We build service equipment for restaurants, and several chains have asked us for help with carrying dishes from kitchen to table.
We need a tape-guided delivery robot, dressed as a waitress with two trays in her hands, 300 a year.

1. Carry 5 kg on each tray. Each tray takes two 160 mm bowls side by side and lifts off without tools for washing. 170 mm glasses must fit on the lower one. The upper rim is between 900 and 1,150 mm high.
2. Stand 1,500 mm tall and weigh 50 kg at most. Pass a 600 mm gap, and turn on the spot in a 1,250 mm aisle.
3. Follow our 30 mm magnetic floor strip, up to 1.5 mm thick, at 0.5 m/s or more, and read our 86 x 54 mm, 13.56 MHz table cards.
4. Work on level, hard floors that are mopped daily, with lips up to 2 mm and dips up to 4 mm. There are no ramps.
5. Stop within 0.4 m for an obstacle, the stop button or a power failure. It must not touch a person, a chair or a table's edge.
6. Not overturn under a 75 N push or pull at the upper tray, in any direction, with trays full or empty.
7. Run on 24 V, with at most 100 W when travelling, for 9 hours with 30% of them on the move. Recharge within 10 hours from our 24 V, 3 A charger, whose 16 mm three-pin plug grounds its third pin.
8. One fitter changes the batteries in 15 minutes, with the robot standing.
9. Works cost at most 2,000 euros, and tooling at most 40,000 euros in all.
10. We have a general machine and fabrication shop and an electronics bench. Local suppliers offer castings, forgings, pressings, extrusions, printing, and the usual moulding and forming of plastics and rubber.

## Design

**What the brief asks of the machine**

1. **Trays far ahead of the wheels are the main problem.** The trays' middles stand about 337 mm ahead of the drive axle and their front edge 515 mm. I estimate 57 kg empty and 67 kg (660 N) full. Thrust for a start at 0.3 m/s² is 67 x 0.3 + 1.5% of 660 N for rolling = 30 N.

**Keeping her on her feet**

2. **A round base under the skirt, with the weight at the back.** A base that reached under the trays would hold better, but it would lie where guests put their feet. So a 450 mm plate stays under the skirt. The batteries (12.4 kg) sit 146 mm behind the axle, and two steel counterweights (1.26 kg each) 188 mm behind it. By estimate, the centre of mass with full trays is then 43 mm ahead of the axle and 491 mm high.

3. **Four anti-tip rollers.** The front castors touch the floor 150 mm ahead, and swivel about 4 mm from the band, so they can't go further out. The weight holds the nose up with 660 x (0.150 - 0.043) = 71 N m, and a 69 N pull at the tray's rim starts a nod. Two rollers in the nose, 233 mm ahead and 2.5 mm above the floor, catch it after 2.5 / (233 - 150) = 1.7 degrees. The lever is then about 176 mm, so 116 N m hold the robot, or 114 N at the rim. Two more rollers in the band catch slanting pulls. Fixed skids would snag on a lip while the robot nods.

4. **Rockers instead of springs.** Six wheels on a rigid plate would leave a drive wheel hanging in a 4 mm dip. A sprung drive wheel keeps pushing the chassis up: 2 x 110 N, 150 mm behind the front castors' contact, is 33 N m that helps a nod. So each drive hangs on a steel arm that swings on a pin 62 mm behind the axle, with a rear castor at the arm's tail. The castor touches 95 mm behind the pin, so the wheel takes 95/157 of the arm's load, about 110 N with full trays. A 4 mm dip needs 2.1 degrees of swing, and the rubber stops allow 2.7.

**Moving and stopping**

5. **Drive.** At 125 mm wheels, 30 N is 0.94 N m a wheel. The 42 mm planetary gear motors are rated 2.7 N m. At 600 degrees a second the robot does 0.65 m/s. Each motor is 147 mm long behind its face, so the two fit on one line with 4 mm between. A separate axle in two sealed 6901 bearings carries the wheel, so the gearbox bears no weight and mop water stays out of the bearings.

6. **Braking.** Each motor has a spring-applied brake of 1.5 N m, which closes when current fails: 2 x 1.5 / 0.0625 = 48 N, and with 10 N of rolling drag 0.86 m/s². From 0.65 m/s that is 0.25 m, plus 0.03 m while the brakes close. In ordinary stops the drivers brake with limited current, at 0.7 to 0.9 m/s². The nod would begin at about 2 m/s².

7. **Eyes near the floor.** A laser scanner looks through a wide slot in the nose, and an infrared sensor through a window below it. They trip 0.6 and 0.5 m ahead of the trays. The guide sensor and card reader hang about 25 mm above the floor on aluminium brackets, so that no steel sheet lies right above them.

**Power**

8. **Lead batteries.** Lithium would save weight, but at the back weight is useful, and the cost limit decides for two 12 V, 20 Ah sealed blocks. The mean draw is 0.3 x 100 + 0.7 x 20 = 44 W, so 9 hours take 396 of 480 Wh. They slide in level through a 230 x 410 mm hatch, and padded clamps hold them.

**Carrying the trays inside a costume**

9. **A steel skeleton bears everything.** Load-bearing shells would need thick, costly mouldings. Instead, eight pillars carry two decks, and a welded tube mast rises to a grooved shoulder beam. A bent 20 x 2.5 mm tube of E355 steel in each arm is clamped there. Full trays and rack (15.2 kg) give each elbow 149 x 0.373 / 2 = 28 N m, or 52 MPa in straight tube; the tight bend raises it to an estimated 95 MPa. The clamp also lets the trays be levelled.

10. **Shells.** Skirt, torso and head are PA6, moulded hollow. The torso is wider inside than its openings, so a solid core couldn't be drawn out, and large injection tools don't suit 300 a year or the tooling limit. The arms are formed ABS halves, joined over a strip. The neck collar slides on its post, so the mouldings' heights don't matter.

11. **Light rack and trays.** All of it hangs ahead of the castors, so the trays are 0.6 mm stainless sheet with rolled rims, and the rack's side plates 1.5 mm. The upper tray lies loose on a tube ring, the lower on two cross bars.

12. **Cables.** The base's leads pass grommets that lie in line through the decks. Motor, encoder and brake leads have slack for the rockers. Leads to the arms, eyes and buttons part at five plugs behind the touch screen, so the torso and head lift off.

**Making, at 300 a year**
- Plates, brackets, rockers, band and nose: laser-cut, then bent or rolled; no tools to pay for.
- Pillars, pins, axles, housings, hubs and collar: turned.
- Mast and rack: sawn tube, welded.
- Trays: laser-cut blanks, drawn in one stroke.
- Bought: gear motors, castors, bearings, bushes, rubber stops, batteries, sensors, screen, switches, speaker.

**Assembly**
1. Weld the chassis on its pilots and dowels; build both drives on the bench and pin them in.
2. Fit sensors, counterweights, nose, cradle and middle deck.
3. Bolt on the mast, then boards, modules and wiring.
4. Lower the skirt, then the torso.
5. Clamp the arms through the screen's opening, bolt on the rack and level it.
6. Slide on the head, join the plugs, fit the screen.
7. Slide in and clamp the batteries, close the hatch, lay in the trays.

To change a wheel, its drive drops out whole on one pin.

**Check against the brief**
- Payload, 5 kg a tray: met by estimate; the arms' tubes bear 95 of 355 MPa. Nothing may be added to the rack.
- Bowls: met; the smaller floor is about 369 x 261 mm flat. Loose trays: met.
- Glasses: met, about 190 mm free. Upper rim: met, 1,030 mm.
- Height: met, 1,500 mm.
- Mass, 50 kg: missed, about 57 kg by estimate. Lead, steel and counterweights buy stability. At 50 kg the least tipping load would fall to about 87 x 50 / 57 = 76 N, so we ask the buyer: may she weigh 57 kg?
- 600 mm gap: met, 520 mm. Turning: met, 1,095 mm circle.
- Speed: met, 0.65 m/s. Strip and cards: to be tested.
- Lips: missed from rest, otherwise to be tested. The rollers clear a 2 mm lip by only 0.5 mm, and with full trays the front castors need some speed to climb it. From rest against it they need about 150 N. The motors' reaction then lifts the rockers' fronts and leaves only about 130 N on the drive wheels, so these slip even on a dry floor, and the robot may not back off. Even 100 mm front wheels would need a grip of about 0.6, too much for a wet floor. So a sensor must be added that looks out behind and lets the robot back off for a run-up. Dips: met for the drive wheels; a front castor in a dip can set the nose on its rollers, which is to be tested.
- Mopping: to be tested. Seals protect the wheel bearings, but the axles are only blackened steel, which will rust, so they must be plated or stainless.
- Stopping: met by calculation on a dry floor, about 0.3 m, which leaves 0.1 / 0.65 = 0.15 s for the sensors to react. Not shown on a wet one: the brakes need a grip of at least 48 / 220 = 0.22, and more as weight shifts forward. If the wheels slide, the tyres or the speed must change.
- No contact: missed at table height. The sensors see legs and chairs ahead, but nothing looks out level with the trays, or to the rear. So the controller bars driving backward, and on the spot the round base turns without reaching out behind. Light range sensors on the rack must watch ahead and to both sides at each tray's height. Still to be worked out are their number and places, with a view clear of bowls and glasses, their leads through the arms and their sockets on the controller. Their grams have to be saved elsewhere on the rack.
- 75 N at the tray: to be tested. The least estimate is 87 N, sideways and empty. Forward, 75 N makes the full robot nod 1.7 degrees, which may spill soup. The rims must catch it, to be tested with full bowls: a litre stands 10 mm deep on the smaller floor, behind a 22 mm rim. Backward, about 29 N already rocks the empty robot 2.7 degrees onto its rear stops, and 660 x 0.105 / 1.03 = 67 N the full one, so soup may spill that way too.
- Leaning on the trays: to be tested against a leaning guest. With full trays, arm tubes of 235 MPa yield strength would begin to bend for good, by estimate, at about 150 N on the middle of the front edge, and at 75 N on a corner, where one arm may take it all. So they are of steel with 355 MPa: 28 x (355 / 95 - 1) / 0.552 = 139 N at a corner, and about 280 N in the middle. The elbow's bend stretches the tube's outside by 10 / 30 = 33%, but this steel is specified for only 22%. So the bends must grow to a radius of about 10 / 0.22 = 45 mm, with room in the shells, and then need a trial bend.
- 24 V: met. 100 W: met by calculation. The motors take 2 x 0.98 A x 24 V = 47 W, the rest at most 34 W.
- 9 hours: met by calculation with new batteries; once they have lost a ninth of their capacity, they fall short. Emptied in 9 hours, they give about 93% of their 20-hour rating, so they must be replaced at 396 / (0.93 x 480) = 89%. Drained so deeply each day, they may get there within months: their maker must state the cycles, and if those are too few, larger ones are needed. The 20 W at a stand is a guess, to be measured. Recharge: 20 Ah / 3 A = 6.7 hours plus the final topping up; to be tested. The plug fits the 16 mm socket, and its third pin holds the drives off.
- Battery change: to be tested; 14 screws, all reached from the back.
- Cost and tooling: not costed, so neither limit is shown to be kept; parts and tools must be priced before release. Lead batteries, brushed motors, hollow mouldings and laser-cut plates serve them.

**Blind trays and an untried bend**

The model that follows has no sensors at the trays' height. Contact, leaning, spilt soup, the tubes' bends, the start against a lip, the axles' finish, the costing and the tests still to be done hold up its release, and so does the buyer's answer on weight.

design.py (build123d, millimetres) builds the pieces and their assembly, and ends with product, the parts list, where each made piece names the folder of its shop programs. Its other words: bodies: what moves as one, the first standing still; joins: how the copies of a body hold; joints: a tree, each at 0 in the pose drawn; stops: copies that meet at the end of a range; rolls: how it runs on the floor; cables: drawn only; order: each copy with the way it comes from, and how far; show: about six seconds of the product at work; along: threaded on before the wire is fixed; carries: the load of its use; yearly: how many are made in a year; spec: the ratings, loads, sizes and flows of such a product; drives: what moves each axis; tools: tool points with their payload. Part 1 of 4:

FILE: design.py
"""Tape-guided waitress robot: two drive wheels on rockers and four castors under a bell skirt, two trays on its hands."""

import functools
import math

from build123d import *


# ---- Shells. A row is one section: (along, half width, front, back, fullness in front, fullness behind[, centre[, depth of the folds in front]]).
SKIRT_WALL, TORSO_WALL, HEAD_WALL, ARM_WALL = 4, 3.5, 3, 2.5
HEM_Z, WAIST_Z, NECK_Z = 88, 917, 1266
SKIRT = ((HEM_Z, 238, 238, 238, 2, 2), (96, 246, 246, 246, 2.05, 2.05), (118, 256, 256, 256, 2.1, 2.15), (165, 260, 260, 260, 2.2, 2.25),
         (260, 259, 258, 260, 2.2, 2.3), (380, 252, 248, 254, 2.15, 2.3), (490, 238, 230, 242, 2.1, 2.3), (610, 213, 201, 217, 2.1, 2.3),
         (710, 184, 168, 184, 2.1, 2.3), (800, 151, 131, 142, 2.2, 2.3, 0, 6), (843, 135, 113, 119, 2.3, 2.3, 0, 4),
         (856, 132, 110, 115, 2.3, 2.3, 0, 2), (867, 136, 113, 118, 2.3, 2.3, 0, 3), (885, 137, 114, 119, 2.3, 2.3, 0, 3),
         (903, 137, 114, 119, 2.3, 2.3, 0, 2), (913, 134, 111, 116, 2.3, 2.3), (WAIST_Z, 126, 103, 108, 2.3, 2.3))
FOLDS, FOLD_PITCH = 3, 45  # soft folds where the belt gathers the apron; degrees from one to the next
APRON_RELIEF, APRON_CORNER, RELIEF_SLOPE = 1.8, 25, 25
APRON = ((0, 272), (80, 290), (148, 346), (196, 440), (208, 540), (192, 640), (162, 730), (122, 835))  # half of its edge: x, z
HEART = ((2, 3), (1, 2, 3, 4), (0, 1, 2, 3, 4), (0, 1, 2, 3, 4), (0, 1, 2, 3), (0, 1, 2), (0, 1), (0,))  # sound holes: columns each side, row by row
HEART_TOP, HEART_PITCH, HEART_HOLE = 656, 10, 4.5
BODY_Y = 10  # torso, neck and head stand this far behind the skirt's axis
TORSO = ((WAIST_Z, 123, 109, 94, 2.3, 2.3), (926, 128, 114, 98, 2.35, 2.35), (960, 135, 118, 101, 2.5, 2.7), (1000, 141, 125, 105, 2.7, 3.2),
         (1045, 148, 136, 108, 3, 3.8), (1090, 152, 141, 109, 3.2, 4.2), (1130, 154, 133, 109, 3.2, 4.4), (1170, 154, 111, 109, 3.1, 4.4),
         (1205, 153, 88, 106, 3, 4.2), (1230, 149, 72, 92, 2.8, 3.4), (1245, 137, 62, 74, 2.6, 2.8), (1252, 116, 57, 64, 2.4, 2.4),
         (1256, 84, 55, 58, 2.1, 2.1), (1260, 63, 53, 54, 2, 2), (NECK_Z, 52, 51, 51, 2, 2))
PAD_W, PAD_H, PAD_Z, PAD_RELIEF, PAD_CORNER = 152, 72, 1186, 1.2, 14  # name pad on the chest
BACK_Y = 104  # flat for the screen and buttons
HEAD = ((NECK_Z, 50, 50, 50, 2, 2), (1276, 50, 50, 50, 2, 2), (1286, 51, 53, 51, 2, 2), (1295, 58, 68, 56, 2, 2), (1312, 73, 86, 70, 2.1, 2),
        (1332, 82, 97, 84, 2.2, 2), (1345, 85, 103, 90, 2.5, 2), (1356, 87, 109, 95, 3, 2), (1385, 88, 111, 102, 3.2, 2),
        (1425, 86, 107, 100, 3.2, 2), (1455, 78, 98, 88, 3, 2), (1467, 69, 84, 78, 2.5, 2), (1483, 52, 58, 59, 2.1, 2),
        (1495, 29, 31, 33, 2, 2), (1500, 7, 7, 8, 2, 2))
MOUTH_Z, MOUTH_W, MOUTH_H, MOUTH_DEEP = 1333, 44, 10, 1.5
VISOR_T, VISOR_LOW, VISOR_TOP, VISOR_END = 2, 1355, 1456, -6
VISOR_HALF, VISOR_TOP_R, VISOR_LOW_R = 94, 46, 20  # its outline from the front
VISOR_BOND, VISOR_TAPE_W = 0.6, 9  # foam tape round the visor's edge, which lets the head swell under it
EYE_X, EYE_Z, EYE_W, EYE_H = 43, 1402, 48, 66
PUPIL_W, PUPIL_H, PUPIL_UP = 15, 28, 6
SCARF_IN, SCARF_KNOT, SCARF_TIPS = 50, (-24, -70, 1268), ((-76, -76, 1240), (28, -86, 1238))
SCARF_BAND = ((1262, 62, 62, 62, 2, 2), (1266, 66, 67, 65, 2, 2), (1271, 63, 64, 62, 2, 2), (1274, 60, 62, 60, 2, 2), (1279, 62, 63, 62, 2, 2),
              (1283, 60, 60, 60, 2, 2), (1285, 56, 56, 56, 2, 2))
SCARF_TAIL = ((0, 4, 3, 3, 2, 2), (12, 11, 5, 5, 2, 2), (30, 18, 4, 4, 2, 2), (48, 13, 3, 3, 2, 2), (62, 2, 1.5, 1.5, 2, 2))
GLUE, SEAM = 0.1, (0.14, 0.02)  # bond line; how far the outer and inner half of an arm are trimmed back for it
ARM_X, SHOULDER_X, ELBOW_BLEND = 200, 155, 7  # the seam between an arm's halves; its flat against the torso
UPPER_ARM = ((880, 37, 30, 27, 2.4, 2.4, 32), (930, 40, 33, 29, 2.4, 2.4, 30), (1000, 43, 37, 31, 2.4, 2.4, 24), (1080, 46, 39, 32, 2.4, 2.4, 18),
             (1125, 48, 38, 39, 2.4, 2.4, 14), (1158, 50, 38, 51, 2.4, 2.3, 11), (1195, 49, 37, 54, 2.4, 2.3, 10), (1217, 43, 32, 51, 2.4, 2.3, 10),
             (1231, 31, 22, 38, 2.3, 2.1, 10), (1238, 6, 5, 5, 2, 2, 10))  # front is outward, back inward, centre is y
FOREARM = ((-83, 5, 5, 5, 2, 2, 876), (-78, 22, 24, 21, 2.4, 2.4, 876), (-65, 32, 36, 31, 2.6, 2.6, 876), (-40, 34, 39, 34, 2.6, 2.6, 877),
           (10, 34, 38, 34, 2.6, 2.6, 882), (60, 33, 35, 35, 2.6, 2.6, 896), (140, 28, 24, 37, 2.5, 2.5, 922), (220, 21, 12, 39, 2.4, 2.1, 944),
           (280, 18, 11.5, 44, 2.4, 2, 949), (350, 16, 11, 46, 2.4, 2, 950), (405, 13.5, 10, 45, 2.4, 2, 953), (428, 11, 8.5, 38, 2.3, 2, 955),
           (439, 8, 6.5, 22, 2.1, 2, 956), (444, 4, 4, 5, 2, 2, 956))  # along is -y, half width is half the height, centre is z
UPPER_ARM_AT = Plane((ARM_X, 0, 0), x_dir=(0, 1, 0), z_dir=(0, 0, 1))
FOREARM_AT = Plane((ARM_X, 0, 0), x_dir=(0, 0, 1), z_dir=(0, -1, 0))
STRIP_W, STRIP_T, STRIP_END, FINGERS_Y = 12, 1, -380, -410  # joining strip inside that seam, which ends short of the fingers
ARM_HOLE, ARM_BUSH_D, ARM_BUSH_T = 30, 42, 6  # at the shoulder the shell floats on a foam ring
HEM_OPEN, HEM_SEAL_Z, HEM_SEAL_W, HEM_SEAL_T = 464, 84, 20, 7  # the hem squeezes a sponge strip on the band by 30%
WAIST_OPEN_W, WAIST_OPEN_D, WAIST_OPEN_R = 190, 100, 30  # the mast's top passes here
WAIST_SCREWS = [(x, y) for x in (-45, 45) for y in (-64, 64)]  # about the mast
HATCH_Z, HATCH_OPEN_W, HATCH_OPEN_H, HATCH_LAP, HATCH_R, HATCH_T = 331, 230, 410, 24, 20, 2.7  # opens on the batteries and electrics
HATCH_SCREWS = [(x, HATCH_Z + z) for x in (-127, 127) for z in (-140, 140)]
SCREEN_Z, SCREEN_W, SCREEN_H, SCREEN_CUT_W, SCREEN_CUT_H, SCREEN_CUT_R = 1140, 204, 118, 168, 104, 6  # 7 inch panel
SCREEN_SCREWS = [(x, z) for x in (-96, 96) for z in (-20, 20)]
BUTTON_X, BUTTON_Z, STOP_HOLE, POWER_HOLE = 32, 1052, 22.3, 19.2
NECK_BORE, NECK_SEAT, NECK_SCREW_Z = 64, 95, NECK_Z + 6
NECK_SCREWS = [(x, y) for x in (-20, 20) for y in (-28, 28)]
HEAD_SCREW_R, HEAD_SCREW_ANGLES = 50.3, (90, 210, 330)  # under the scarf
FACE_W, FACE_H, FACE_R = 138, 74, 12  # window behind the visor
PAINT_T = 0.1  # on the hatch, under its screws' heads
INLAY_GAP = 0.2  # round the eyes and pupils, filled by their glue
CLEAR = {3: 3.4, 4: 4.5, 5: 5.5, 6: 6.6, 8: 9}  # clearance holes
CABLE_HOLE, SHOULDER_HOLE, WAIST_PEG, HATCH_HOLE, SLEEVE_HOLE = 10, 36, 16, 5.5, 16.4  # a key lead's plug, 7.8 x 4.5, passes the first
PEG_D, PEG_BORE, PEG_H = 15, 5.3, 8  # thick washers that clamp the skirt and locate the torso

# ---- Chassis
PLATE_D, PLATE_T, PLATE_Z = 450, 5, 100
PLATE_TOP = PLATE_Z + PLATE_T
SHEET, THICK = 2, 3  # light and heavy brackets; all decks are as thick as the bottom plate
BAND_R, BAND_LOW, BAND_GAP = 225.2, 10, 23.5  # inside radius; lower edge, which catches the robot if it tips aside or back; degrees left open each side of the front
NOSE_AT, NOSE_OUT, NOSE_IN, NOSE_KINK, NOSE_KINK_R = 27, 12, 9, 15, 16  # flanges: degrees round the band, lengths from the screws, bend
NOSE_TOP, NOSE_SCREW_Z, SLOT_Z, SLOT_ANGLE, SLOT_R = 82, (32, 72), 56, 39, 10
PEEP_W, PEEP_H, PEEP_Z = 26, 14, 23.5  # window of the infrared sensor
SLIT_AT, SLIT_Z, SLIT_L, SLIT_W, SLIT_SLOPE = 35, 78, 20, 3, 15  # a slit each side of the nose, which falls toward it: degrees round the band, height, size, slope
SOCKET_Z, SOCKET_HOLE = 66, 16.2  # charging socket
WELLS = ((176, 60), (156, 24))  # stepped notch for each wheel and its housing's flange: x, half length
LOOM_Y, LOOM_HOLE, WEB_HOLE, WEB_HOLE_Z = -35, 40, 20, 72  # cable ways
FRONT_CASTOR, REAR_CASTOR = (70, -166), (105, 141)  # as far out as leaves about 4 mm round each swivelling front wheel, and 6 mm or more round a rear one
FRONT_CASTORS, REAR_CASTORS = ([(x, y), (-x, y)] for x, y in (FRONT_CASTOR, REAR_CASTOR))
CASTORS = [place for pair in zip(FRONT_CASTORS, REAR_CASTORS) for place in pair]
STOOL_D, STOOL_PILOT, STOOL_PILOT_L, STOOL_TAP = 28, 20, 4, 20
WELD_PLAY = 0.2  # of the pilots, dowels and posts in the holes that locate them for welding
# Four anti-tip rollers hang just clear of the floor and the guide strip, and catch the robot if someone pulls or leans on the trays
ROLLER_D, ROLLER_W, ROLLER_BORE, ROLLER_EDGE, ROLLER_GAP, ROLLER_PLAY = 16, 10, 7, 1, 2.5, 0.4
NOSE_ROLLER_AT, BAND_ROLLER_AT, ROLLER_Z = 7, 40, ROLLER_GAP + ROLLER_D / 2  # degrees round the nose's bow and round the band
LUG_HALF, LUG_TOP, LUG_TIP = 8.5, 52, 4  # from the pin to each edge; upper end, and its width
STUB_D, STUB_JOURNAL, STUB_BUTT, STUB_SHOULDER, STUB_TIP = 8, 6.8, 3, 2, 2  # the roller's pin, which stands out of the lug both ways
STUB_GROOVE, STUB_GROOVE_W, STUB_CLIP_D, STUB_CLIP_T = 4, 0.75, 9, 0.7  # DIN 6799 4
WEIGHT_D, WEIGHT_L, WEIGHT_TAP, WEIGHTS = 55, 68, 18, [(x, 188) for x in (43, -43)]  # counterweights, each side of the charging socket
PLATE_WINDOWS = [(0, -178, 84, 50), *((s * x, y, w, d) for s in (1, -1) for x, y, w, d in ((70, -49, 76, 170), (168, -100, 38, 38)))]  # lighten the front: x, y, width, depth
MID_WINDOWS, WINDOW_R = [(0, -105, 200, 74), *((s * 80, -10, 90, 84) for s in (1, -1))], 12
PILLARS = [(x, y) for x in (125, -125) for y in (-110, 110)]
PILLAR_AF, PILLAR_H, PILLAR_STUD, PILLAR_TAP, PILLAR_NECK, PILLAR_RELIEF = 17, 110, 16, 16, 6.2, 2.5
MID_Z = PLATE_TOP + PILLAR_H
TOP_Z = MID_Z + PLATE_T + PILLAR_H
MID_TOP, DECK_TOP = MID_Z + PLATE_T, TOP_Z + PLATE_T
DECK_W, DECK_R, MID_FRONT, MID_BACK, TOP_FRONT, TOP_BACK = 290, 40, -160, 177, -135, 190
TONGUE_W, TONGUE_L, STRAP_KEY_HOLE = 84, 24, 16  # top deck: seat of the fuse holder, and the key's way to the strap's screws
BATTERY_W, BATTERY_L, BATTERY_H, BATTERY_Y = 77, 181, 167, 146  # 12 V 20 Ah block, as far back as the hatch allows, against the trays' weight
BATTERY_X, BATTERY_Z, NOTCH_PLAY = BATTERY_W / 2, HATCH_Z - HATCH_OPEN_H / 2 + 2, 1.5  # the blocks slide in level and side against side, just over the hatch's sill
POLE_X, POLE_Y, POLE_W, POLE_T, POLE_SUNK = 24, BATTERY_Y + 82, 12, 8, 14  # upright poles, whose screws face the hatch
POLE_Z, TAG_T, TAG_H = BATTERY_Z + BATTERY_H - POLE_SUNK / 2, 1, 20
HAT_IN = 80  # half the room between the legs of cradle, strap and bar
CRADLE_Y, CRADLE_W, CRADLE_L, CRADLE_SCREWS = 112, 204, 124, [(x, y) for x in (-94, 94) for y in (-50, 50)]
FOAM_L, SIDE_FOAM_L, FOAM_T, FOAM_FITTED = 140, 40, 10, 7  # a long pad presses with about 200 N, a side pad with 60 N
STRAP_Y, STRAP_W, STRAP_END, STRAP_SCREW = 164, 20, 110, 101  # the padded strap that clamps the blocks down
STRAP_UNDER = BATTERY_Z + BATTERY_H + FOAM_FITTED
CLAMP_Z, CLAMP_IN, CLAMP_L = 192, BATTERY_W + FOAM_FITTED, 2 * THICK + SIDE_FOAM_L  # two padded angles that press them together
BAR_Z, BAR_SLOT, BAR_IN = MID_Z + PLATE_T / 2, 11, BATTERY_Y + BATTERY_L / 2 + FOAM_FITTED  # the padded bar that presses them into the middle deck's notch
BAR_POST_Y, BAR_POST_W, BAR_POST_T, BAR_POST_H = 184, 20, 8, 128
HANGER_W, HANGER_LOW, HANGER_Y, HANGER_TOP_L, HANGER_FOOT_L = 50, 42, 89, 24, 29  # sensor hangers
HANGER_SCREW_X, HANGER_TOP_SCREW, SENSOR_Y = 18, 14, 72
SHELF_Y, SHELF_LOW, SHELF_L = -141, 30, 91  # the scanner's shelf
SCANNER_W, SCANNER_TURRET = 50, 42
SCANNER_Y, SCANNER_SCREWS, PEEP_Y, PEEP_SCREW_X = -189, [(x, y) for x in (-18, 18) for y in (-10, 20)], -225, 18

# ---- Drive. Lengths along the axle run outward from the gearbox's face.
WHEEL_D, WHEEL_W, HUB_D, DISH_D, TYRE_R = 125, 25, 105, 84, 4
AXLE_Z, MOTOR_X = WHEEL_D / 2, 149  # to change a wheel, its drive drops out whole on one pin
HOUSING_D, HOUSING_L, FLANGE_D, FLANGE_AT, FLANGE_T, FLANGE_PCD = 42, 38, 64, 18, 6, 53
BEARING_ID, BEARING_OD, BEARING_W = 12, 24, 6  # 6901-2RS
JOURNAL_D, SEAT_D, HUB_FIT = 12.01, 23.99, 11.98  # m5 and M7 at the bearings; the hub slides on
BEARING_AT, SPACER_L, SPACER_D, SPACER_BORE, SPACER_EDGE, LIP_D = 17, 7, 15.5, 12.1, 0.3, 21
GROOVE_D, GROOVE_W, PILOT_D, PILOT_L = 25.2, 1.3, 25.05, 3  # DIN 472 24 x 1.2; the gearbox's boss
COLLAR_D, COLLAR_AT, COLLAR_L, NECK_D, SET_SCREW_AT, SHAFT_SEAT, SEAT_DRILL, KEY_HOLE = 20, 4, 10, 14.4, 9, 23, 7.8, 7
SET_SCREW_D, SET_SCREW_L = 6, 8
HUB_AT = BEARING_AT + 2 * (BEARING_W + SPACER_L)
HUB_L, AXLE_TAP, KEYWAY_SHAFT, KEYWAY_HUB = 15, 10, 2.5, 1.8  # DIN 6885 key 4 x 4
AXLE_END, KEY_AT = HUB_AT + HUB_L - 0.5, HUB_AT + HUB_L / 2 - 0.5
# Each swing arm is a rocker, with the drive wheel ahead of its pivot and a rear castor behind it. The robot's weight presses both down, three parts to two,
# so they follow the floor freely and no spring lifts the chassis. A wheel rides a ridge of 8 mm or a hollow of 5 mm before the arm meets a bump stop.
SWING_T, PIVOT_Y, PIVOT_D, PIVOT_BOSS_D, PIVOT_BOSS_L, PIVOT_X, PIVOT_R = PLATE_T, 62, 10, 20, 40, MOTOR_X, 18
SWING_X = MOTOR_X + FLANGE_AT - SWING_T / 2
SWING_LOW, SWING_TOP, SWING_EYE_R, SWING_R = 40, 85, 35, 4  # edges of the arm's web, its eye round the housing, and the radius of its corners and reliefs
TAB_Z, TAB_FRONT, TAB_BACK = 65, -67, -SWING_EYE_R - 2 * SWING_R  # front tab, under a bump stop: underside, and the ends of its bend
TAIL_Z, TAIL_FRONT, TAIL_BACK, TAIL_SEAT, TAIL_HOLE = 70, 104, 140, 40, 10.4  # rear tab, which stands on the castor
FRONT_BUMP, REAR_BUMP, BUMP_SEAT = (146, (TAB_FRONT + TAB_BACK) / 2), (120, 159), TAB_BACK - TAB_FRONT  # on a level floor they stand 10 and 5 mm clear
CLEVIS_T, CLEVIS_IN, CLEVIS_L = 4, 42.8, 40
DOWEL_D, DOWEL_L, DOWEL_Y = 5, 8, 12  # two locate each clevis on the bottom plate
PIN_D, PIN_HEAD_D, PIN_HEAD_T, PIN_GROOVE, PIN_GROOVE_W, PIN_TIP = 9.96, 16, 3, 8, 1.05, 2.5  # DIN 6799 8
CHAMFER = 0.5  # lead-in

# ---- Mast
TUBE, TUBE_WALL = 20, 1.5
UPRIGHTS = [(x, BODY_Y + y) for x in (-70, 70) for y in (-45, 45)]
WAIST_W, WAIST_D, WAIST_R = 220, 160, 60
WAIST_PLATE_Z = WAIST_Z - SKIRT_WALL - PLATE_T
SPINE, SPINE_X, BEAM, BEAM_DEEP, BEAM_L, SHOULDER_Z, BEAM_SCREWS = 25, 50, 30, 25, 180, 1180, (30, 52, 74)
CAP_IN, CAP_DEEP, CAP_GAP = 20, 15, 1  # each cap squeezes an arm's tube into the beam's groove; the gap never closes
BEAM_Y = -(BEAM_DEEP + CAP_GAP) / 2  # spines, beam and neck post, from the neck's axis
NECK_POST_TOP, NECK_POST_HOLE, NECK_WIRE_Y, NECK_WIRE_HOLE = 1287, 20.4, 18, 16
NECK_COLLAR_D, NECK_COLLAR_H, NECK_COLLAR_EDGE, HEAD_TAP = 94.7, 16, 1, 12
NECK_SPIGOT_D, NECK_SPIGOT_H, NECK_TAP, COLLAR_SCREW_L, COLLAR_SCREW_SUNK = NECK_BORE - 0.6, 4, 10, 12, 10
PANEL_Z, PANEL_W, PANEL_H, PANEL_WINDOW = 490, 250, 84, (226, 42)  # carries the modules, facing the hatch
SPEAKER_Y, SPEAKER_Z, BAFFLE_W, BAFFLE_LOW, BAFFLE_TOP, BAFFLE_FOOT = -166, 621, 96, 566, 666, 26
CORE_D, CORE_WALL, CORE_R, CORE_IN, CORE_X, CORE_HOLE = 20, 2.5, 30, CAP_IN, 191, 7  # the bent tube in each arm; its wide holes let the trays be levelled
ELBOW_Y, ELBOW_Z, WRIST_Y, CORE_WIRE_X = 37, 872, -215, 110
PALM_W, PALM_T, PALM_L, PALM_X, PALM_Y, PALM_Z = 30, 15, 90, 186, -270, 948.5
HAND_X, HAND_SCREWS, HAND_WIRE = 182, (-290, -345), (189, -250)
SLEEVE_D, SLEEVE_L, SLEEVE_PILOT, SLEEVE_PILOT_L, PALM_HOLE = 16, 12, 8.9, 4, 9
CORE = [(CORE_IN, BODY_Y, SHOULDER_Z), (CORE_X, BODY_Y, SHOULDER_Z), (CORE_X, ELBOW_Y, ELBOW_Z), (CORE_X, WRIST_Y, PALM_Z), (CORE_X, PALM_Y, PALM_Z)]
KEY_LEAD_OFF, KEY_LEAD_WAY, ARM_TIE_AT = 12, 5, (0.5, 0.7)  # the key lead is tied beside the tube: from its axis, room, shares of upper arm and forearm
EYE_FOOT_W, EYE_FOOT_L, EYE_POST_W, EYE_POST_Y, EYE_SCREW_Z, EYE_STANDOFF = 54, 70, 24, -41, 22, 30
EYE_FOOT_WINDOW = (52, 24)  # over the neck post and the lead

# ---- Rack and trays
RACK_Y, RACK_X, RAIL, RAIL_WALL = -335, 221, 12, 1.2  # middle of the side frames
LOW_Z, LOW_Y, POST_LEAN, TOP_RAIL_L = 734, 153, 15, 180  # middle of the lower frame's tubes
TRAY_T, TRAY_DRAFT, TRAY_FLOOR_R, TRAY_LIP_R, TRAY_CORNER = 0.6, 20, 8, 4, 20
SIDE_PLATE_T = 1.5  # light sheet, like the trays, as the rack hangs ahead of the castors
BEAD_D, BEAD_TURN = 4, 285  # the rim is rolled under, so many degrees
UPPER_TRAY, LOWER_TRAY = (450, 350, 40, 28), (420, 312, 22, 20)  # width, depth, height, floor to rim in plan
TRAY_Y, TRAY_Z, RING_D, RING_WALL, RING_IN, RING_GAP = -340, 1030, 10, 1.5, 8.5, 1
RING_Z = TRAY_Z - TRAY_T - RING_D / 2
TOP_RAIL_Z = RING_Z - RING_D / 2 - RAIL / 2
HAND_PLATE_W, HAND_PLATE_T, HAND_PLATE_L, HAND_PLATE_Z = 30, 6, 190, PALM_Z + PALM_T / 2 + SLEEVE_L
HAND_SLOT_W, HAND_SLOT_L, HAND_WASHER_D, HAND_WASHER_T = 10, 14, 17, 3  # the slots take up the scatter of the bent tubes
CROSS_Z = HAND_PLATE_Z + HAND_PLATE_T + RAIL / 2
SIDE_LOW, MID_POST, KEY_BOX, KEY_BOX_T, KEY_BOX_Z, KEY_SCREW_Z, KEY_WIRE = 905, 20, 90, 24, 970, 30, (20, 933)

# ---- Boards and modules
BOARD_T, BOARD_W, BOARD_D, BOARD_Y, BOARD_STANDOFF = 1.6, 180, 110, 130, 10
BOARD_SCREWS = [(x, y) for x in (-85, 0, 85) for y in (-50, 50)]
BOARD_Z = DECK_TOP + BOARD_STANDOFF
PLUGS = {"left signal": (62, -44), "guide": (44, -44), "voice": (29.5, -44), "scanner": (13.5, -44), "infrared": (-12, -44), "reader": (-26, -44),
         "radio": (-41, -44), "right signal": (-61, -44), "left key": (64, -33), "screen": (49, -33), "power": (30, -33), "eyes": (-31, -33),
         "stop": (-47, -33), "right key": (-62, -33), "battery": (70, 46), "charger": (76, -2), "left drive": (-14, 46), "right drive": (-28, 46),
         "left brake": (57, 1), "right brake": (45, 1)}
TIE_ROOM, TIE_Z = 11, (600, 705, 810)
COUPLER, COUPLER_Z = (10, 7, 24), 1115  # in-line plugs on the spines, behind the screen: width, height, length
COUPLERS = {"left key": SPINE_X + 5.5, "right key": -SPINE_X - 5.5, "eyes": SPINE_X - 5.5}  # on the spines' backs: x
BUTTON_COUPLERS = {"stop": 1, "power": -1}  # on their outer faces: side
EYE_BOARD_W, EYE_BOARD_H, EYE_BOARD_R, EYE_PLUG_X = 134, 70, 11, 16
DRIVER, VOICE, RADIO, BREAKER, HOLDER = (56, 74, 24), (60, 50, 22), (44, 50, 16), (30, 28, 40), (50, 20, 18)  # cases: width, depth, height
DRIVER_X, MODULE_X, BREAKER_X, BREAKER_Y, EAR, SOCKET_UP = 39, 104, 117, 136, 6, 9
HOLDER_Y, HOLDER_LEAD_X = TOP_BACK + TONGUE_L / 2, 19  # the link fuse's holder

# ---- Catalogue parts
# Planetary gear motor 42 mm, with a spring-applied brake and an encoder
GEARMOTOR_D = 42  # gearbox diameter
GEARMOTOR_MOTOR = 41.8  # motor diameter
GEARMOTOR_GEAR = 50  # gearbox length, longer with each stage
GEARMOTOR_CAN = 67  # motor length behind it
GEARMOTOR_BRAKE = 16  # brake's length behind the motor
GEARMOTOR_BRAKE_D = 40  # brake diameter
GEARMOTOR_ENC = 14  # encoder's length behind the brake
GEARMOTOR_CAP = 37.6  # diameter of the encoder's cap
GEARMOTOR_LEADS = {"brake": (12, 3), "motor": (20, 5), "encoder": (26, 3.5)}  # flying leads, 2 x 0.25, 2 x 1 and 4 x 0.14 mm2: place behind the motor, diameter
GEARMOTOR_SHAFT = 8  # shaft diameter
GEARMOTOR_FLAT = 7  # shaft thickness at the flat
GEARMOTOR_CUT = 16  # length of the flat
GEARMOTOR_E = 22  # shaft length from the front face
GEARMOTOR_BOSS = 25  # centring boss diameter
GEARMOTOR_BH = 2.5  # centring boss height
GEARMOTOR_PCD = 32  # bolt circle
GEARMOTOR_N = 4  # tapped holes
GEARMOTOR_MS = 4  # thread of the holes
GEARMOTOR_DEEP = 8  # depth of the holes
# Swivel castor 50 mm with a threaded stem and a short trail
CASTOR_D = 50  # wheel diameter
CASTOR_W = 18  # tread width
CASTOR_H = TAIL_Z  # height from the floor to the head's top
CASTOR_OFF = 16  # axle behind the swivel axis
CASTOR_HEAD = 36  # swivel head diameter
CASTOR_CUP = 4  # height of the head's fixed cup
CASTOR_T = 2  # sheet thickness of the fork
CASTOR_KING = 12  # diameter of the king pin
CASTOR_STEM = 10  # stem diameter
CASTOR_STEML = 15  # stem length above the head
CASTOR_PITCH = 1.5  # thread pitch
CASTOR_HUB = 22  # room between the fork's legs, the hub's length
CASTOR_AXLE = 6  # axle diameter
# Flanged bush
BUSH_BORE = 10  # shaft diameter
BUSH_OD = 12  # housing bore
BUSH_L = 10  # length in all, flange included
BUSH_FLANGE = 18  # flange diameter
BUSH_T = 1  # flange thickness
BUSH_CH = 0.8  # length of the lead-in outside
# Key DIN 6885
KEY_B = 4  # width
KEY_H = 4  # height
KEY_L = 12  # length over the round ends
KEY_CHAMFER = 0.2  # chamfer of the long edges
# Circlip DIN 472
CIRCLIP_T = 1.2  # ring thickness
CIRCLIP_LUG = 4.4  # height of the lugs, across the ring
CIRCLIP_B = 2.6  # ring's width opposite the gap
CIRCLIP_HOLE = 2  # plier holes
CIRCLIP_GROOVE = 25.2  # groove diameter
CIRCLIP_GAP = 5.2  # gap between the lugs, fitted
# Loudspeaker
SPEAKER_W = 78  # frame's width, both ways
SPEAKER_DEEP = 34  # depth behind the flange
SPEAKER_CUT = 73  # basket diameter at the flange, with its clearance
SPEAKER_PITCH = 63  # between the screw holes, both ways
SPEAKER_HOLE = 4  # screw hole
SPEAKER_TRAY = 20  # basket depth
SPEAKER_MAG = 50  # magnet diameter
SPEAKER_MAG_T = 8  # magnet thickness
SPEAKER_MAG_ID = 22  # magnet's hole
SPEAKER_PLATE = 3  # thickness of each steel plate at the magnet
# Stop button
STOP_D = 22  # threaded body in the hole
STOP_COLLAR = 29.5  # collar diameter
STOP_COLLAR_H = 11  # collar height
STOP_HEAD = 40  # mushroom head diameter
STOP_HEAD_H = 19  # head height
STOP_RISE = 39  # head's top above the panel, without a key
STOP_TRAVEL = 5  # travel to the latch
STOP_KEY_D = 0  # lock barrel in the head, 0 for twist release
STOP_PANEL = 2  # panel thickness that it is drawn for
STOP_MAX_PANEL = 5  # thickest panel
STOP_NUT = 29  # fixing ring diameter
STOP_NUT_H = 6  # fixing ring height
STOP_DEEP = 47  # depth behind the panel's front, without solder tabs
STOP_BLOCK_W = 10  # width of one contact block
STOP_BLOCK_L = 38  # length of the contact blocks
STOP_BLOCKS = 2  # contact blocks side by side
STOP_SCREW = 5.5  # head of a terminal screw, turned from behind (0: solder tabs)
STOP_TERM_W = 0  # solder tab's width (0: screw terminals)
STOP_TERM_T = 0  # solder tab's thickness
STOP_TERM_L = 0  # solder tab's length
# Power button
POWER_BARREL = 19  # barrel thread, major diameter
POWER_HEAD = 22  # head diameter
POWER_HEAD_H = 2  # head height
POWER_BUTTON = 14.5  # button diameter
POWER_RAISE = 0.3  # how far the button stands above the head
POWER_TRAVEL = 2.5  # button travel
POWER_THREAD_L = 16  # threaded length behind the panel's front
POWER_DEPTH = 30  # depth behind the panel's front, without the tabs
POWER_TABS = [[-4.75, 0], [0, 0], [4.75, 0], [0, -4.75], [0, 4.75]]  # tabs' places, x and y
POWER_TAB_L = 7  # tab length
POWER_NUT = 22  # nut across flats
POWER_PANEL = 2  # panel thickness for which the nut is drawn
POWER_RING = [16.9]  # diameter of the light ring, on lit sizes
# Rubber stop, bonded to a steel plate with a stud
BUMP_D = 20  # diameter
BUMP_H = 20  # height with the plate
BUMP_PLATE = 2  # plate thickness
BUMP_EDGE = 2  # radius of the rubber's edge
BUMP_M = 6  # thread
BUMP_L = 18  # stud length
# Blade fuse ISO 8820-3, type C
FUSE_BODY = (19, 5, 12)  # width, thickness, height
FUSE_BLADE = (5.2, 0.65, 6.5)  # width, thickness, length
FUSE_PITCH = 9.3  # between the blades
# Self-clinching nuts, by thread: body diameter, body height, shank and hole diameter
CLINCH = {3: (6.3, 1.5, 4.2), 4: (7.9, 2, 5.4)}
CLINCH_SHANK = 0.9  # shank length
# Blind rivet nut M4, long
RIVNUT_HOLE = 6  # body and hole diameter
RIVNUT_HEAD = 9  # head diameter
RIVNUT_HT = 1  # head thickness
RIVNUT_L = 12  # length under the head
RIVNUT_TL = 4.5  # threaded length, at the far end
RIVNUT_NECK = 4.7  # bore of the neck that folds
# Nuts ISO 7040, by thread: across flats, height of the steel thread, height with the nylon ring
LOCKING = {8: (13, 6.8, 9.2)}
# Nut M6, ISO 4032
HAND_NUT_AF, HAND_NUT_H = 10, 5.2
# Nut M10, DIN 6923, with a serrated flange
FLANGE_NUT_AF = 15  # across flats
FLANGE_NUT_H = 10  # height with the flange
FLANGE_NUT_D = 21.8  # flange diameter
FLANGE_NUT_EDGE = 1.5  # flange thickness at its edge
# Tube plugs
TUBE_PLUG_HEAD = 2  # thickness of the end that shows
TUBE_PLUG_DEEP = 9  # depth in the tube
# Hexagon standoff
POST_M = 3  # both threads, major diameter
POST_PITCH = 0.5  # thread pitch
POST_STUD = 6  # stud length
POST_AF = 5.5  # width across flats
POST_DEPTH = 6  # female thread depth
# Charging socket GX16
SOCKET_RING = 3  # pins on the circle
SOCKET_MID = 0  # pins in the middle, 0 or 1
SOCKET_PC = 7.6  # pins' circle
SOCKET_PIND = 2  # pin diameter
SOCKET_THREAD = 16  # thread, pitch 1 mm
SOCKET_FRONT = 11.5  # from the panel's back to the front end
SOCKET_FLANGE = 19  # flange diameter
SOCKET_FT = 2.5  # flange thickness
SOCKET_REAR = 16  # diameter behind the flange
SOCKET_BACK = 7.5  # from the panel's back to the insert's end
SOCKET_CUP = 4.5  # length of the solder cups
SOCKET_L = 23.5  # length overall
SOCKET_INSIDE = 13.2  # bore for the plug
SOCKET_NUT = 18  # nut across flats
SOCKET_NUTT = 2  # nut thickness


def sin(degrees):
    return math.sin(math.radians(degrees))


def cos(degrees):
    return math.cos(math.radians(degrees))


def tan(degrees):
    return math.tan(math.radians(degrees))


# ======== Lofted bodies
def between(rows):
    """More rows on smooth curves that pass through the given ones and never overshoot them."""
    rows = [(*row, 0, 0)[:8] for row in rows]
    spans = [math.hypot(b[0] - a[0], max(abs(v - u) for u, v in zip(a[1:4], b[1:4]))) for a, b in zip(rows, rows[1:])]
    rates = [[(v - u) / h for u, v in zip(a, b)] for a, b, h in zip(rows, rows[1:], spans)]
    slopes = [rates[0], *([3 * (g + h) / ((g + 2 * h) / p + (2 * g + h) / q) if p * q > 0 else 0 for p, q in zip(a, b)]
                          for a, b, g, h in zip(rates, rates[1:], spans, spans[1:])), rates[-1]]
    out = []
    for k, h in enumerate(spans):
        count = max(round(math.sqrt(h / 4)), 2)
        for t in (i / count for i in range(count)):
            out.append([(1 + 2 * t) * (1 - t) ** 2 * a + t * (1 - t) ** 2 * h * p + t * t * (3 - 2 * t) * b + t * t * (t - 1) * h * q
                        for a, b, p, q in zip(rows[k], rows[k + 1], slopes[k], slopes[k + 1])])
    return out + [rows[-1]]


def section(along, half, front, back, n_front, n_back, centre, folds, count=32):
    """Points round one row: a superellipse in front of the parting and another behind it."""
    points = []
    for k in range(count):
        c, s = -math.sin(math.tau * k / count), math.cos(math.tau * k / count)
        n, deep = (n_back, back) if s > 0 else (n_front, front)
        r = (abs(c) ** n + abs(s) ** n) ** (-1 / n)
        aside = abs(360 * k / count - 180) / FOLD_PITCH
        if aside < FOLDS / 2:
            r -= folds / deep * cos(180 * aside) ** 2
        points.append(Vector(centre + half * r * c, deep * r * s, along))
    return points


def loop(points):
    return Wire([Edge.make_spline(points, periodic=True, parameters=list(range(len(points) + 1)))])


def level(points, z):
    """Where a line of points passes that height; above or below its end, if it stops short."""
    for a, b in zip(points, points[1:]):
        if (a.Z - z) * (b.Z - z) < 0:
            return a + (b - a) * ((z - a.Z) / (b.Z - a.Z))
    return Vector(points[-1].X, points[-1].Y, z)


@functools.cache
def body(rows, wall=0):
    """The smooth solid through the rows; with a wall, the room that far inside it (outside it, if negative)."""
    grid = [section(*row) for row in between(rows)]
    if wall:
        inside = []
        for below, row, above in zip([grid[0], *grid], grid, [*grid[1:], grid[-1]]):
            ups = [sum((d * (1 / d.length ** 2) for d in (p - a, b - p) if d.length), Vector()) for a, p, b in zip(below, row, above)]
            inside.append([p - (row[(k + 1) % len(row)] - row[k - 1]).cross(ups[k]).normalized() * wall for k, p in enumerate(row)])
        low, high = rows[0][0] + wall, rows[-1][0] - wall
        kept = [k for k, row in enumerate(inside) if k and k < len(grid) - 1 and all(low + 0.2 < p.Z < high - 0.2 for p in row)]
        grid = [[level(column, low) for column in zip(*inside[kept[0]::-1])], *(inside[k] for k in kept), [level(column, high) for column in zip(*inside[kept[-1]:])]]
    return Solid.make_loft([loop(row) for row in grid])


def spindle(long, thick):
    """An ellipse turned about its long axis, x."""
    with BuildPart() as turned:
        with BuildSketch():
            Ellipse(long / 2, thick / 2)
            split(bisect_by=Plane.XZ)
        revolve(axis=Axis.X)
    return turned.part


def raised(rows, wall, relief, outline, count=120):
    """A panel with a sloped edge that stands proud on the front of a body, within an outline of x and z."""
    rim = [body(rows).find_intersection_points(Axis((p.X, -400, p.Y), (0, 1, 0)))[0] for p in outline.outer_wire().positions([k / count for k in range(count)])]
    middle, foot, brow = Vector(0, rim[0][0].Y, outline.center().Y), [], []
    for k, (point, normal) in enumerate(rim):
        inward = normal.cross(rim[(k + 1) % count][0] - rim[k - 1][0]).normalized()
        inward *= math.copysign(1, inward.X * (middle.X - point.X) + inward.Z * (middle.Z - point.Z))
        base, slope = point + (inward * tan(RELIEF_SLOPE / 2) - normal) * wall, inward * cos(RELIEF_SLOPE) + normal * sin(RELIEF_SLOPE)
        foot.append(base - slope * 1.5)
        brow.append(base + slope * (relief / sin(RELIEF_SLOPE) + 1.5))
    with BuildPart() as panel:
        add(Solid.make_loft([loop([Vector(0.8 * p.X, 20, p.Z) for p in foot]), loop(foot), loop(brow), loop([Vector(p.X, -300, p.Z) for p in brow])], ruled=True))
        add(body(rows, wall - relief), mode=Mode.INTERSECT)
    return panel.part


@functools.cache
def skirt_body(wall=0):
    with BuildSketch() as apron:
        with BuildLine():
            edge = Spline([(-x, z) for x, z in APRON[:0:-1]] + list(APRON))
            Line(edge @ 1, edge @ 0)
        make_face()
        fillet(apron.vertices(), APRON_CORNER)
    with BuildPart() as skirt:
        add(body(SKIRT, wall))
        add(raised(SKIRT, wall, APRON_RELIEF, apron.sketch.face()))
    return skirt.part


@functools.cache
def torso_body(wall=0):
    with BuildSketch() as pad:
        with Locations((0, PAD_Z)):
            RectangleRounded(PAD_W, PAD_H, PAD_CORNER)
    with BuildPart() as torso:
        add(body(TORSO, wall))
        add(raised(TORSO, wall, PAD_RELIEF, pad.sketch.face(), 72))
        split(bisect_by=Plane.XZ.offset(wall - BACK_Y))
    return torso.part


@functools.cache
def head_body(wall=0):
    lips = next(row[2] for row in HEAD if abs(row[0] - MOUTH_Z) < 2)
    with BuildPart() as head:
        add(body(HEAD, wall))
        add(Pos(0, -lips + MOUTH_DEEP - MOUTH_H / 2, MOUTH_Z) * spindle(MOUTH_W + 2 * wall, MOUTH_H + 2 * wall), mode=Mode.SUBTRACT)
    return head.part


@functools.cache
def arm_body(wall=0):
    """The arm on the +x side: upper arm, forearm and hand as one."""
    with BuildPart() as arm:
        add(UPPER_ARM_AT * body(UPPER_ARM, wall))
        split(bisect_by=Plane.YZ.offset(SHOULDER_X + wall))
        add(FOREARM_AT * body(FOREARM, wall))
        crease = arm.edges().filter_by(lambda e: UPPER_ARM[0][0] < e.bounding_box().min.Z < e.bounding_box().max.Z < UPPER_ARM[1][0])
        fillet(crease, ELBOW_BLEND + wall)
    return arm.part


def visor_outline():
    with BuildSketch() as outline:
        with Locations((0, (VISOR_LOW + VISOR_TOP) / 2)):
            Rectangle(2 * VISOR_HALF, VISOR_TOP - VISOR_LOW)
        fillet(outline.vertices().group_by(Axis.Y)[-1], VISOR_TOP_R)
        fillet(outline.vertices().group_by(Axis.Y)[0], VISOR_LOW_R)
    return outline.sketch.face()


def oval(wide, high):
    """An upright oval of four arcs."""
    a, b = wide / 2, high / 2
    k = (math.hypot(a, b) + b - a) * math.hypot(a, b) / 2
    flank = k / a
    tip = (math.hypot(a, b) - b + a) * math.hypot(a, b) / 2 / b
    x, y = (flank - a) * tip / (flank - tip), (b - tip) * flank / (flank - tip)
    with BuildSketch() as shape:
        with BuildLine():
            for s in (1, -1):
                ThreePointArc((s * x, -s * y), (s * a, 0), (s * x, s * y))
                ThreePointArc((s * x, s * y), (0, s * b), (-s * x, s * y))
        make_face()
    return shape.sketch.face()


# ======== Small helpers
UP = (Align.CENTER, Align.CENTER, Align.MIN)
DOWN = (Align.CENTER, Align.CENTER, Align.MAX)


def facing(point, way):
    """A place whose z points along way."""
    return Location(Plane(point, z_dir=way))


def bore(point, way, d, deep):
    """The cylinder that a drill takes out, from point along way."""
    return Solid.make_cylinder(d / 2, deep, Plane(point, z_dir=way))


def fold(line, t):
    """The edge-on section of a sheet folded along a centre line, with an inside radius of one thickness."""
    with BuildSketch() as edge_on:
        with BuildLine():
            FilletPolyline(*line, radius=1.5 * t)
        trace(line_width=t)
    return Plane.XZ * edge_on.sketch


def turned(profile):
    """The half section (radius, z) of a turned piece, on Plane.XZ."""
    with BuildSketch(Plane.XZ) as half:
        Polygon(*profile, align=None)
    return half.sketch


def square_tube(side, wall):
    with BuildSketch() as tube:
        RectangleRounded(side, side, 1.5 * wall)
        RectangleRounded(side - 2 * wall, side - 2 * wall, wall / 2, mode=Mode.SUBTRACT)
    return tube.sketch


def cut_tube(side, wall, length):
    with BuildPart() as tube:
        extrude(square_tube(side, wall), length)
    return tube.part


def heart_holes():
    return [(column * HEART_PITCH, HEART_TOP - row * HEART_PITCH) for row, columns in enumerate(HEART) for column in sorted({*columns, *(-c for c in columns)})]


@functools.cache
def hatch_seats():
    """Where each hatch screw meets the skirt, and the way that is square to it there."""
    hits = [body(SKIRT).find_intersection_points(Axis((x, 400, z), (0, -1, 0)))[0] for x, z in HATCH_SCREWS]
    return [(point, normal) for point, normal in hits]


def make_skirt():
    with BuildPart() as skirt:
        add(skirt_body())
        add(skirt_body(SKIRT_WALL), mode=Mode.SUBTRACT)
        with Locations((0, 0, HEM_Z)):
            Cylinder(HEM_OPEN / 2, 4 * SKIRT_WALL, mode=Mode.SUBTRACT)
        with BuildSketch(Plane((0, BODY_Y, WAIST_Z))):
            RectangleRounded(WAIST_OPEN_W, WAIST_OPEN_D, WAIST_OPEN_R)
            with Locations(WAIST_SCREWS):
                Circle(CLEAR[5] / 2)
        extrude(amount=2 * SKIRT_WALL, both=True, mode=Mode.SUBTRACT)
        with BuildSketch(Plane.XZ):
            with Locations((0, HATCH_Z)):
                RectangleRounded(HATCH_OPEN_W, HATCH_OPEN_H, HATCH_R)
        extrude(amount=-300, mode=Mode.SUBTRACT)
        add([bore(point + 3 * normal, -normal, RIVNUT_HOLE, 12) for point, normal in hatch_seats()], mode=Mode.SUBTRACT)
        with BuildSketch(Plane.XZ.offset(170)):
            with Locations(heart_holes()):
                Circle(HEART_HOLE / 2)
        extrude(amount=50, mode=Mode.SUBTRACT)
    return skirt.part


def make_hatch():
    with BuildPart() as hatch:
        with BuildSketch(Plane.XZ):
            with Locations((0, HATCH_Z)):
                RectangleRounded(HATCH_OPEN_W + 2 * HATCH_LAP, HATCH_OPEN_H + 2 * HATCH_LAP, HATCH_R)
        extrude(amount=-300)
        add(body(SKIRT, -RIVNUT_HT - HATCH_T), mode=Mode.INTERSECT)
        add(body(SKIRT, -RIVNUT_HT), mode=Mode.SUBTRACT)  # it lies on the heads of the rivet nuts
        add([bore(point + 6 * normal, -normal, HATCH_HOLE, 12) for point, normal in hatch_seats()], mode=Mode.SUBTRACT)
    return hatch.part


def make_torso():
    with BuildPart() as torso:
        add(torso_body())
        add(torso_body(TORSO_WALL), mode=Mode.SUBTRACT)
        with BuildSketch(Plane.XY.offset(WAIST_Z)):
            RectangleRounded(WAIST_OPEN_W, WAIST_OPEN_D, WAIST_OPEN_R)
            with Locations(WAIST_SCREWS):
                Circle(WAIST_PEG / 2)  # the washers of the skirt's screws locate the torso
        extrude(amount=2 * TORSO_WALL, both=True, mode=Mode.SUBTRACT)
        with BuildSketch(Plane.XY.offset(NECK_Z)):
            Circle(NECK_BORE / 2)
        extrude(amount=2 * TORSO_WALL, both=True, mode=Mode.SUBTRACT)
        with BuildSketch(Plane.YZ):
            with Locations((0, SHOULDER_Z)):
                Circle(SHOULDER_HOLE / 2)
        extrude(amount=SHOULDER_X + 5, both=True, mode=Mode.SUBTRACT)
        with BuildSketch(Plane.XZ.offset(-BACK_Y)):
            with Locations((0, SCREEN_Z)):
                RectangleRounded(SCREEN_CUT_W, SCREEN_CUT_H, SCREEN_CUT_R)
                with Locations(SCREEN_SCREWS):
                    Circle(RIVNUT_HOLE / 2)
            with Locations((BUTTON_X, BUTTON_Z)):
                Circle(STOP_HOLE / 2)
            with Locations((-BUTTON_X, BUTTON_Z)):
                Circle(POWER_HOLE / 2)
        extrude(amount=12, both=True, mode=Mode.SUBTRACT)
    return torso.part


def head_screw_seats():
    return [(Vector(HEAD_SCREW_R * cos(a), HEAD_SCREW_R * sin(a), NECK_SCREW_Z), Vector(cos(a), sin(a), 0)) for a in HEAD_SCREW_ANGLES]

def make_head():
    with BuildPart() as head:
        add(head_body())
        add(head_body(HEAD_WALL), mode=Mode.SUBTRACT)
        add(bore((0, 0, NECK_Z - 1), (0, 0, 1), NECK_SEAT, NECK_COLLAR_H + 2), mode=Mode.SUBTRACT)
        with BuildSketch(Plane.XZ.offset(40)):
            with Locations((0, EYE_Z)):
                RectangleRounded(FACE_W, FACE_H, FACE_R)
        extrude(amount=100, mode=Mode.SUBTRACT)
        add([bore(point + way, -way, CLEAR[4], 8) for point, way in head_screw_seats()], mode=Mode.SUBTRACT)
        add(bore((0, -HEAD_SCREW_R - 1, NECK_SCREW_Z), (0, 1, 0), CLEAR[4], 8), mode=Mode.SUBTRACT)  # the key reaches the collar's screw here
    return head.part


def make_visor():
    with BuildPart() as visor:
        extrude(Plane.XZ.offset(-VISOR_END) * visor_outline(), 150, dir=(0, -1, 0))
        add(body(HEAD, -VISOR_BOND - VISOR_T), mode=Mode.INTERSECT)
        add(body(HEAD, -VISOR_BOND), mode=Mode.SUBTRACT)
        with BuildSketch(Plane.XZ.offset(40)):
            with Locations((EYE_X, EYE_Z), (-EYE_X, EYE_Z)):
                add(oval(EYE_W, EYE_H))
        extrude(amount=100, mode=Mode.SUBTRACT)
    return visor.part


def make_visor_tape():  # its four lengths are drawn as one frame
    edge = visor_outline()
    inside = (Pos(0, VISOR_TAPE_W) * edge & Pos(0, -VISOR_TAPE_W) * edge).face()
    with BuildPart() as tape:
        extrude(Plane.XZ.offset(-VISOR_END) * edge, 150, dir=(0, -1, 0))
        extrude(Plane.XZ.offset(VISOR_TAPE_W - VISOR_END) * inside, 150, dir=(0, -1, 0), mode=Mode.SUBTRACT)
        add(body(HEAD, -VISOR_BOND), mode=Mode.INTERSECT)
        add(body(HEAD), mode=Mode.SUBTRACT)
    return tape.part


def inlay(outline):
    """A part of the visor's skin, within an outline about the left eye."""
    with BuildPart() as piece:
        extrude(Plane.XZ.offset(40) * Pos(EYE_X, EYE_Z) * outline, 100, dir=(0, -1, 0))
        add(body(HEAD, -VISOR_BOND - VISOR_T), mode=Mode.INTERSECT)
        add(body(HEAD, -VISOR_BOND), mode=Mode.SUBTRACT)
    return piece.part


def other_side(shape):
    with BuildPart() as mirrored:
        add(mirror(shape, Plane.YZ, mode=Mode.PRIVATE))
    return mirrored.part


@functools.cache
def make_left_eye():
    return inlay(oval(EYE_W - 2 * INLAY_GAP, EYE_H - 2 * INLAY_GAP) - Pos(0, PUPIL_UP) * oval(PUPIL_W, PUPIL_H))


def make_right_eye():
    return other_side(make_left_eye())


@functools.cache
def make_left_pupil():
    return inlay(Pos(0, PUPIL_UP) * oval(PUPIL_W - 2 * INLAY_GAP, PUPIL_H - 2 * INLAY_GAP))


def make_right_pupil():
    return other_side(make_left_pupil())


def arm_holes():
    """The inner half's holes: start, way, diameter, depth. The first is the key lead's notch under the tube."""
    return [((SHOULDER_X - 1, BODY_Y, SHOULDER_Z - ARM_HOLE / 2), (1, 0, 0), CABLE_HOLE, 14),
            ((SHOULDER_X - 1, BODY_Y, SHOULDER_Z), (1, 0, 0), ARM_HOLE, 14), ((*HAND_WIRE, PALM_Z - 28), (0, 0, 1), CABLE_HOLE, 24),
            *(((HAND_X, y, PALM_Z + 22), (0, 0, -1), SLEEVE_HOLE, 46) for y in HAND_SCREWS)]


@functools.cache
def arm_half(keep):
    with BuildPart() as half:
        add(arm_body())
        add(arm_body(ARM_WALL), mode=Mode.SUBTRACT)
        split(bisect_by=Plane.YZ.offset(ARM_X + (SEAM[0] if keep == Keep.TOP else -SEAM[1])), keep=keep)
        if keep == Keep.BOTTOM:
            add([bore(*hole) for hole in arm_holes()], mode=Mode.SUBTRACT)
    return half.part


def make_left_inner_arm():
    return arm_half(Keep.BOTTOM)


def make_left_outer_arm():
    return arm_half(Keep.TOP)


def make_right_inner_arm():
    return other_side(make_left_inner_arm())


def make_right_outer_arm():
    return other_side(make_left_outer_arm())


@functools.cache
def make_left_seam_strip():  # a flat strip, warmed and bonded round the inner half's edge as a lip for the outer
    def wall_line(x):
        return (Plane((x, 0, PALM_Z), z_dir=(1, 0, 0)) * Circle(600) & arm_body(ARM_WALL)).face().outer_wire()

    def inset(points, by):
        turn = math.copysign(by, sum(a.cross(b).X for a, b in zip(points, points[1:] + points)))
        return loop([p + Vector(1, 0, 0).cross(b - a).normalized() * turn for a, p, b in zip(points[-1:] + points, points, points[1:] + points)])

    seam = [p for p in wall_line(ARM_X + SEAM[0]).positions([k / 600 for k in range(600)]) if p.Y > FINGERS_Y]
    inner, outer = ([line.closest_points(p)[0] for p in seam] for line in (wall_line(ARM_X + s * STRIP_W / 2) for s in (-1, 1)))
    with BuildPart() as strip:
        for by, mode in ((GLUE, Mode.ADD), (GLUE + STRIP_T, Mode.SUBTRACT)):
            add(Solid.make_loft([inset(line, by) for line in (inner, seam, outer)], ruled=True), mode=mode)
        split(bisect_by=Plane((0, STRIP_END, 0), z_dir=(0, 1, 0)))
    return strip.part


def make_right_seam_strip():
    return other_side(make_left_seam_strip())


def make_arm_bush():  # its notch takes the key lead
    with BuildPart() as bush:
        with BuildSketch():
            Circle(ARM_BUSH_D / 2)
            Circle((CORE_D - 1) / 2, mode=Mode.SUBTRACT)
            SlotCenterPoint((KEY_LEAD_OFF / 2, 0), (KEY_LEAD_OFF, 0), KEY_LEAD_WAY, mode=Mode.SUBTRACT)
        extrude(amount=ARM_BUSH_T)
    return bush.part


def make_scarf():
    """A neckerchief: a folded band round the neck, a knot and its ends."""
    with BuildPart() as scarf:
        add(body(SCARF_BAND))
        Cylinder(SCARF_IN, 2 * EYE_Z, mode=Mode.SUBTRACT)
        add(Location(SCARF_KNOT, (0, 70, 0)) * spindle(30, 24))
        for tip in SCARF_TIPS:
            way = (Vector(tip) - Vector(SCARF_KNOT)).normalized()
            add(Plane(Vector(SCARF_KNOT) + 4 * way, x_dir=way.cross(Vector(0, -1, 0.5)), z_dir=way) * body(SCARF_TAIL))
    return scarf.part


# ======== Chassis
def hanger_screws():
    return [(x, y) for x in (-HANGER_SCREW_X, HANGER_SCREW_X) for y in (-HANGER_Y - HANGER_TOP_SCREW, HANGER_Y + HANGER_TOP_SCREW, SHELF_Y + HANGER_TOP_SCREW)]


BUMPS = [(s * x, y) for s in (1, -1) for x, y in (FRONT_BUMP, REAR_BUMP)]
DOWELS = [(s * PIVOT_X, PIVOT_Y + k * DOWEL_Y) for s in (1, -1) for k in (1, -1)]
BAR_POSTS = [(s * STRAP_SCREW, BAR_POST_Y) for s in (1, -1)]
PLATE_TAPS = {4: hanger_screws() + [(x, CRADLE_Y + y) for x, y in CRADLE_SCREWS], BUMP_M: BUMPS}
STOOL_H = PLATE_Z - CASTOR_H


def make_bottom_plate():
    with BuildPart() as plate:
        with BuildSketch():
            Circle(PLATE_D / 2)
            for x, half in WELLS:
                with Locations((x + 50, 0), (-x - 50, 0)):
                    RectangleRounded(100, 2 * half, 8, mode=Mode.SUBTRACT)
            for x, y, w, d in PLATE_WINDOWS:
                with Locations((x, y)):
                    RectangleRounded(w, d, WINDOW_R, mode=Mode.SUBTRACT)
            with Locations((0, LOOM_Y)):
                Circle(LOOM_HOLE / 2, mode=Mode.SUBTRACT)
            with Locations(PILLARS + WEIGHTS):
                Circle(CLEAR[8] / 2, mode=Mode.SUBTRACT)
            with Locations(FRONT_CASTORS):
                Circle((STOOL_PILOT + WELD_PLAY) / 2, mode=Mode.SUBTRACT)
            with Locations(DOWELS):
                Circle((DOWEL_D + WELD_PLAY) / 2, mode=Mode.SUBTRACT)
            with Locations(BAR_POSTS):
                Rectangle(BAR_POST_W + WELD_PLAY, BAR_POST_T + WELD_PLAY, mode=Mode.SUBTRACT)
        extrude(amount=PLATE_T)
        for d, places in PLATE_TAPS.items():
            with Locations(places):
                Hole(d / 2)
    return plate.part


def nose_screw_seats():
    """On the band's outside, with the way outward."""
    return [(Vector(s * (BAND_R + SHEET) * sin(NOSE_AT), -(BAND_R + SHEET) * cos(NOSE_AT), z), Vector(s * sin(NOSE_AT), -cos(NOSE_AT), 0)) for s in (1, -1) for z in NOSE_SCREW_Z]


def make_band():
    with BuildPart() as band:
        with BuildSketch(Plane.YZ.rotated((0, 0, 180 + BAND_GAP))):
            with Locations((BAND_R, BAND_LOW)):
                Rectangle(SHEET, PLATE_TOP - BAND_LOW, align=(Align.MIN, Align.MIN))
        revolve(axis=Axis.Z, revolution_arc=360 - 2 * BAND_GAP)
        add(bore((0, BAND_R - 5, SOCKET_Z), (0, 1, 0), SOCKET_HOLE, 10), mode=Mode.SUBTRACT)
        for s in (1, -1):
            outward = Vector(s * sin(SLIT_AT), -cos(SLIT_AT))
            with BuildSketch(Plane(outward * BAND_R + Vector(0, 0, SLIT_Z), x_dir=(cos(SLIT_AT), s * sin(SLIT_AT), 0), z_dir=outward)):
                SlotOverall(SLIT_L, SLIT_W, rotation=s * SLIT_SLOPE)
            extrude(amount=2 * SHEET, both=True, mode=Mode.SUBTRACT)
        add([bore(point + way, -way, CLINCH[4][2], 5) for point, way in nose_screw_seats()], mode=Mode.SUBTRACT)
    return band.part


def nose_line():
    """The nose's centre line on the +x side: flange end, start and end of the kink; the bow's radius and centre."""
    seat, along = Vector(sin(NOSE_AT), -cos(NOSE_AT)) * (BAND_R + 1.5 * SHEET), Vector(cos(NOSE_AT), sin(NOSE_AT))
    kink, steep = NOSE_KINK_R + SHEET / 2, NOSE_AT + NOSE_KINK
    start = seat - along * NOSE_IN
    end = start + Vector(sin(NOSE_AT) - sin(steep), cos(steep) - cos(NOSE_AT)) * kink
    bow = end.X / sin(steep)
    return seat + along * NOSE_OUT, start, end, bow, end.Y + bow * cos(steep)


def make_nose():
    tip, start, end, bow, centre = nose_line()
    flip = lambda p: Vector(-p.X, p.Y)
    with BuildPart() as nose:
        with BuildSketch(Plane.XY.offset(BAND_LOW)):
            with BuildLine():
                Line(tip, start)
                TangentArc(start, end, tangent=start - tip)
                ThreePointArc(end, (0, centre - bow), flip(end))
                TangentArc(flip(start), flip(end), tangent=flip(start - tip))
                Line(flip(start), flip(tip))
            trace(line_width=SHEET)
        extrude(amount=NOSE_TOP - BAND_LOW)
        with BuildSketch(Plane.XY.offset(SLOT_Z)):  # the scanner looks out here
            Polygon((0, centre), (-2 * bow * tan(SLOT_ANGLE), centre - 2 * bow), (2 * bow * tan(SLOT_ANGLE), centre - 2 * bow), align=None)
        extrude(amount=NOSE_TOP, mode=Mode.SUBTRACT)
        fillet(nose.edges().filter_by(GeomType.LINE).filter_by_position(Axis.Z, SLOT_Z - 0.1, SLOT_Z + 0.1), SLOT_R)
        with BuildSketch(Plane.XZ):
            with Locations((0, PEEP_Z)):
                Rectangle(PEEP_W, PEEP_H)
        extrude(amount=300, mode=Mode.SUBTRACT)
        add([bore(point - way, way, CLEAR[4], 5) for point, way in nose_screw_seats()], mode=Mode.SUBTRACT)
    return nose.part


def make_castor_stool():  # its pilot sits in the bottom plate, and the castor's stem screws into its foot
    r, pilot, top, c = STOOL_D / 2, STOOL_PILOT / 2, STOOL_H + STOOL_PILOT_L, CHAMFER
    with BuildPart() as stool:
        revolve(turned([(0, 0), (r - c, 0), (r, c), (r, STOOL_H - c), (r - c, STOOL_H), (pilot, STOOL_H), (pilot, top - c), (pilot - c, top), (0, top)]), Axis.Z)
        Hole((CASTOR_STEM - CASTOR_PITCH) / 2)
        Cylinder(CASTOR_STEM / 2, STOOL_TAP, align=UP, mode=Mode.SUBTRACT)
    return stool.part


STUB_SEAT = PLATE_T + STUB_SHOULDER  # lengths along a roller's pin run from the lug's far face
STUB_GRIP = STUB_SEAT + ROLLER_W + ROLLER_PLAY
STUB_L = STUB_GRIP + STUB_GROOVE_W + STUB_TIP
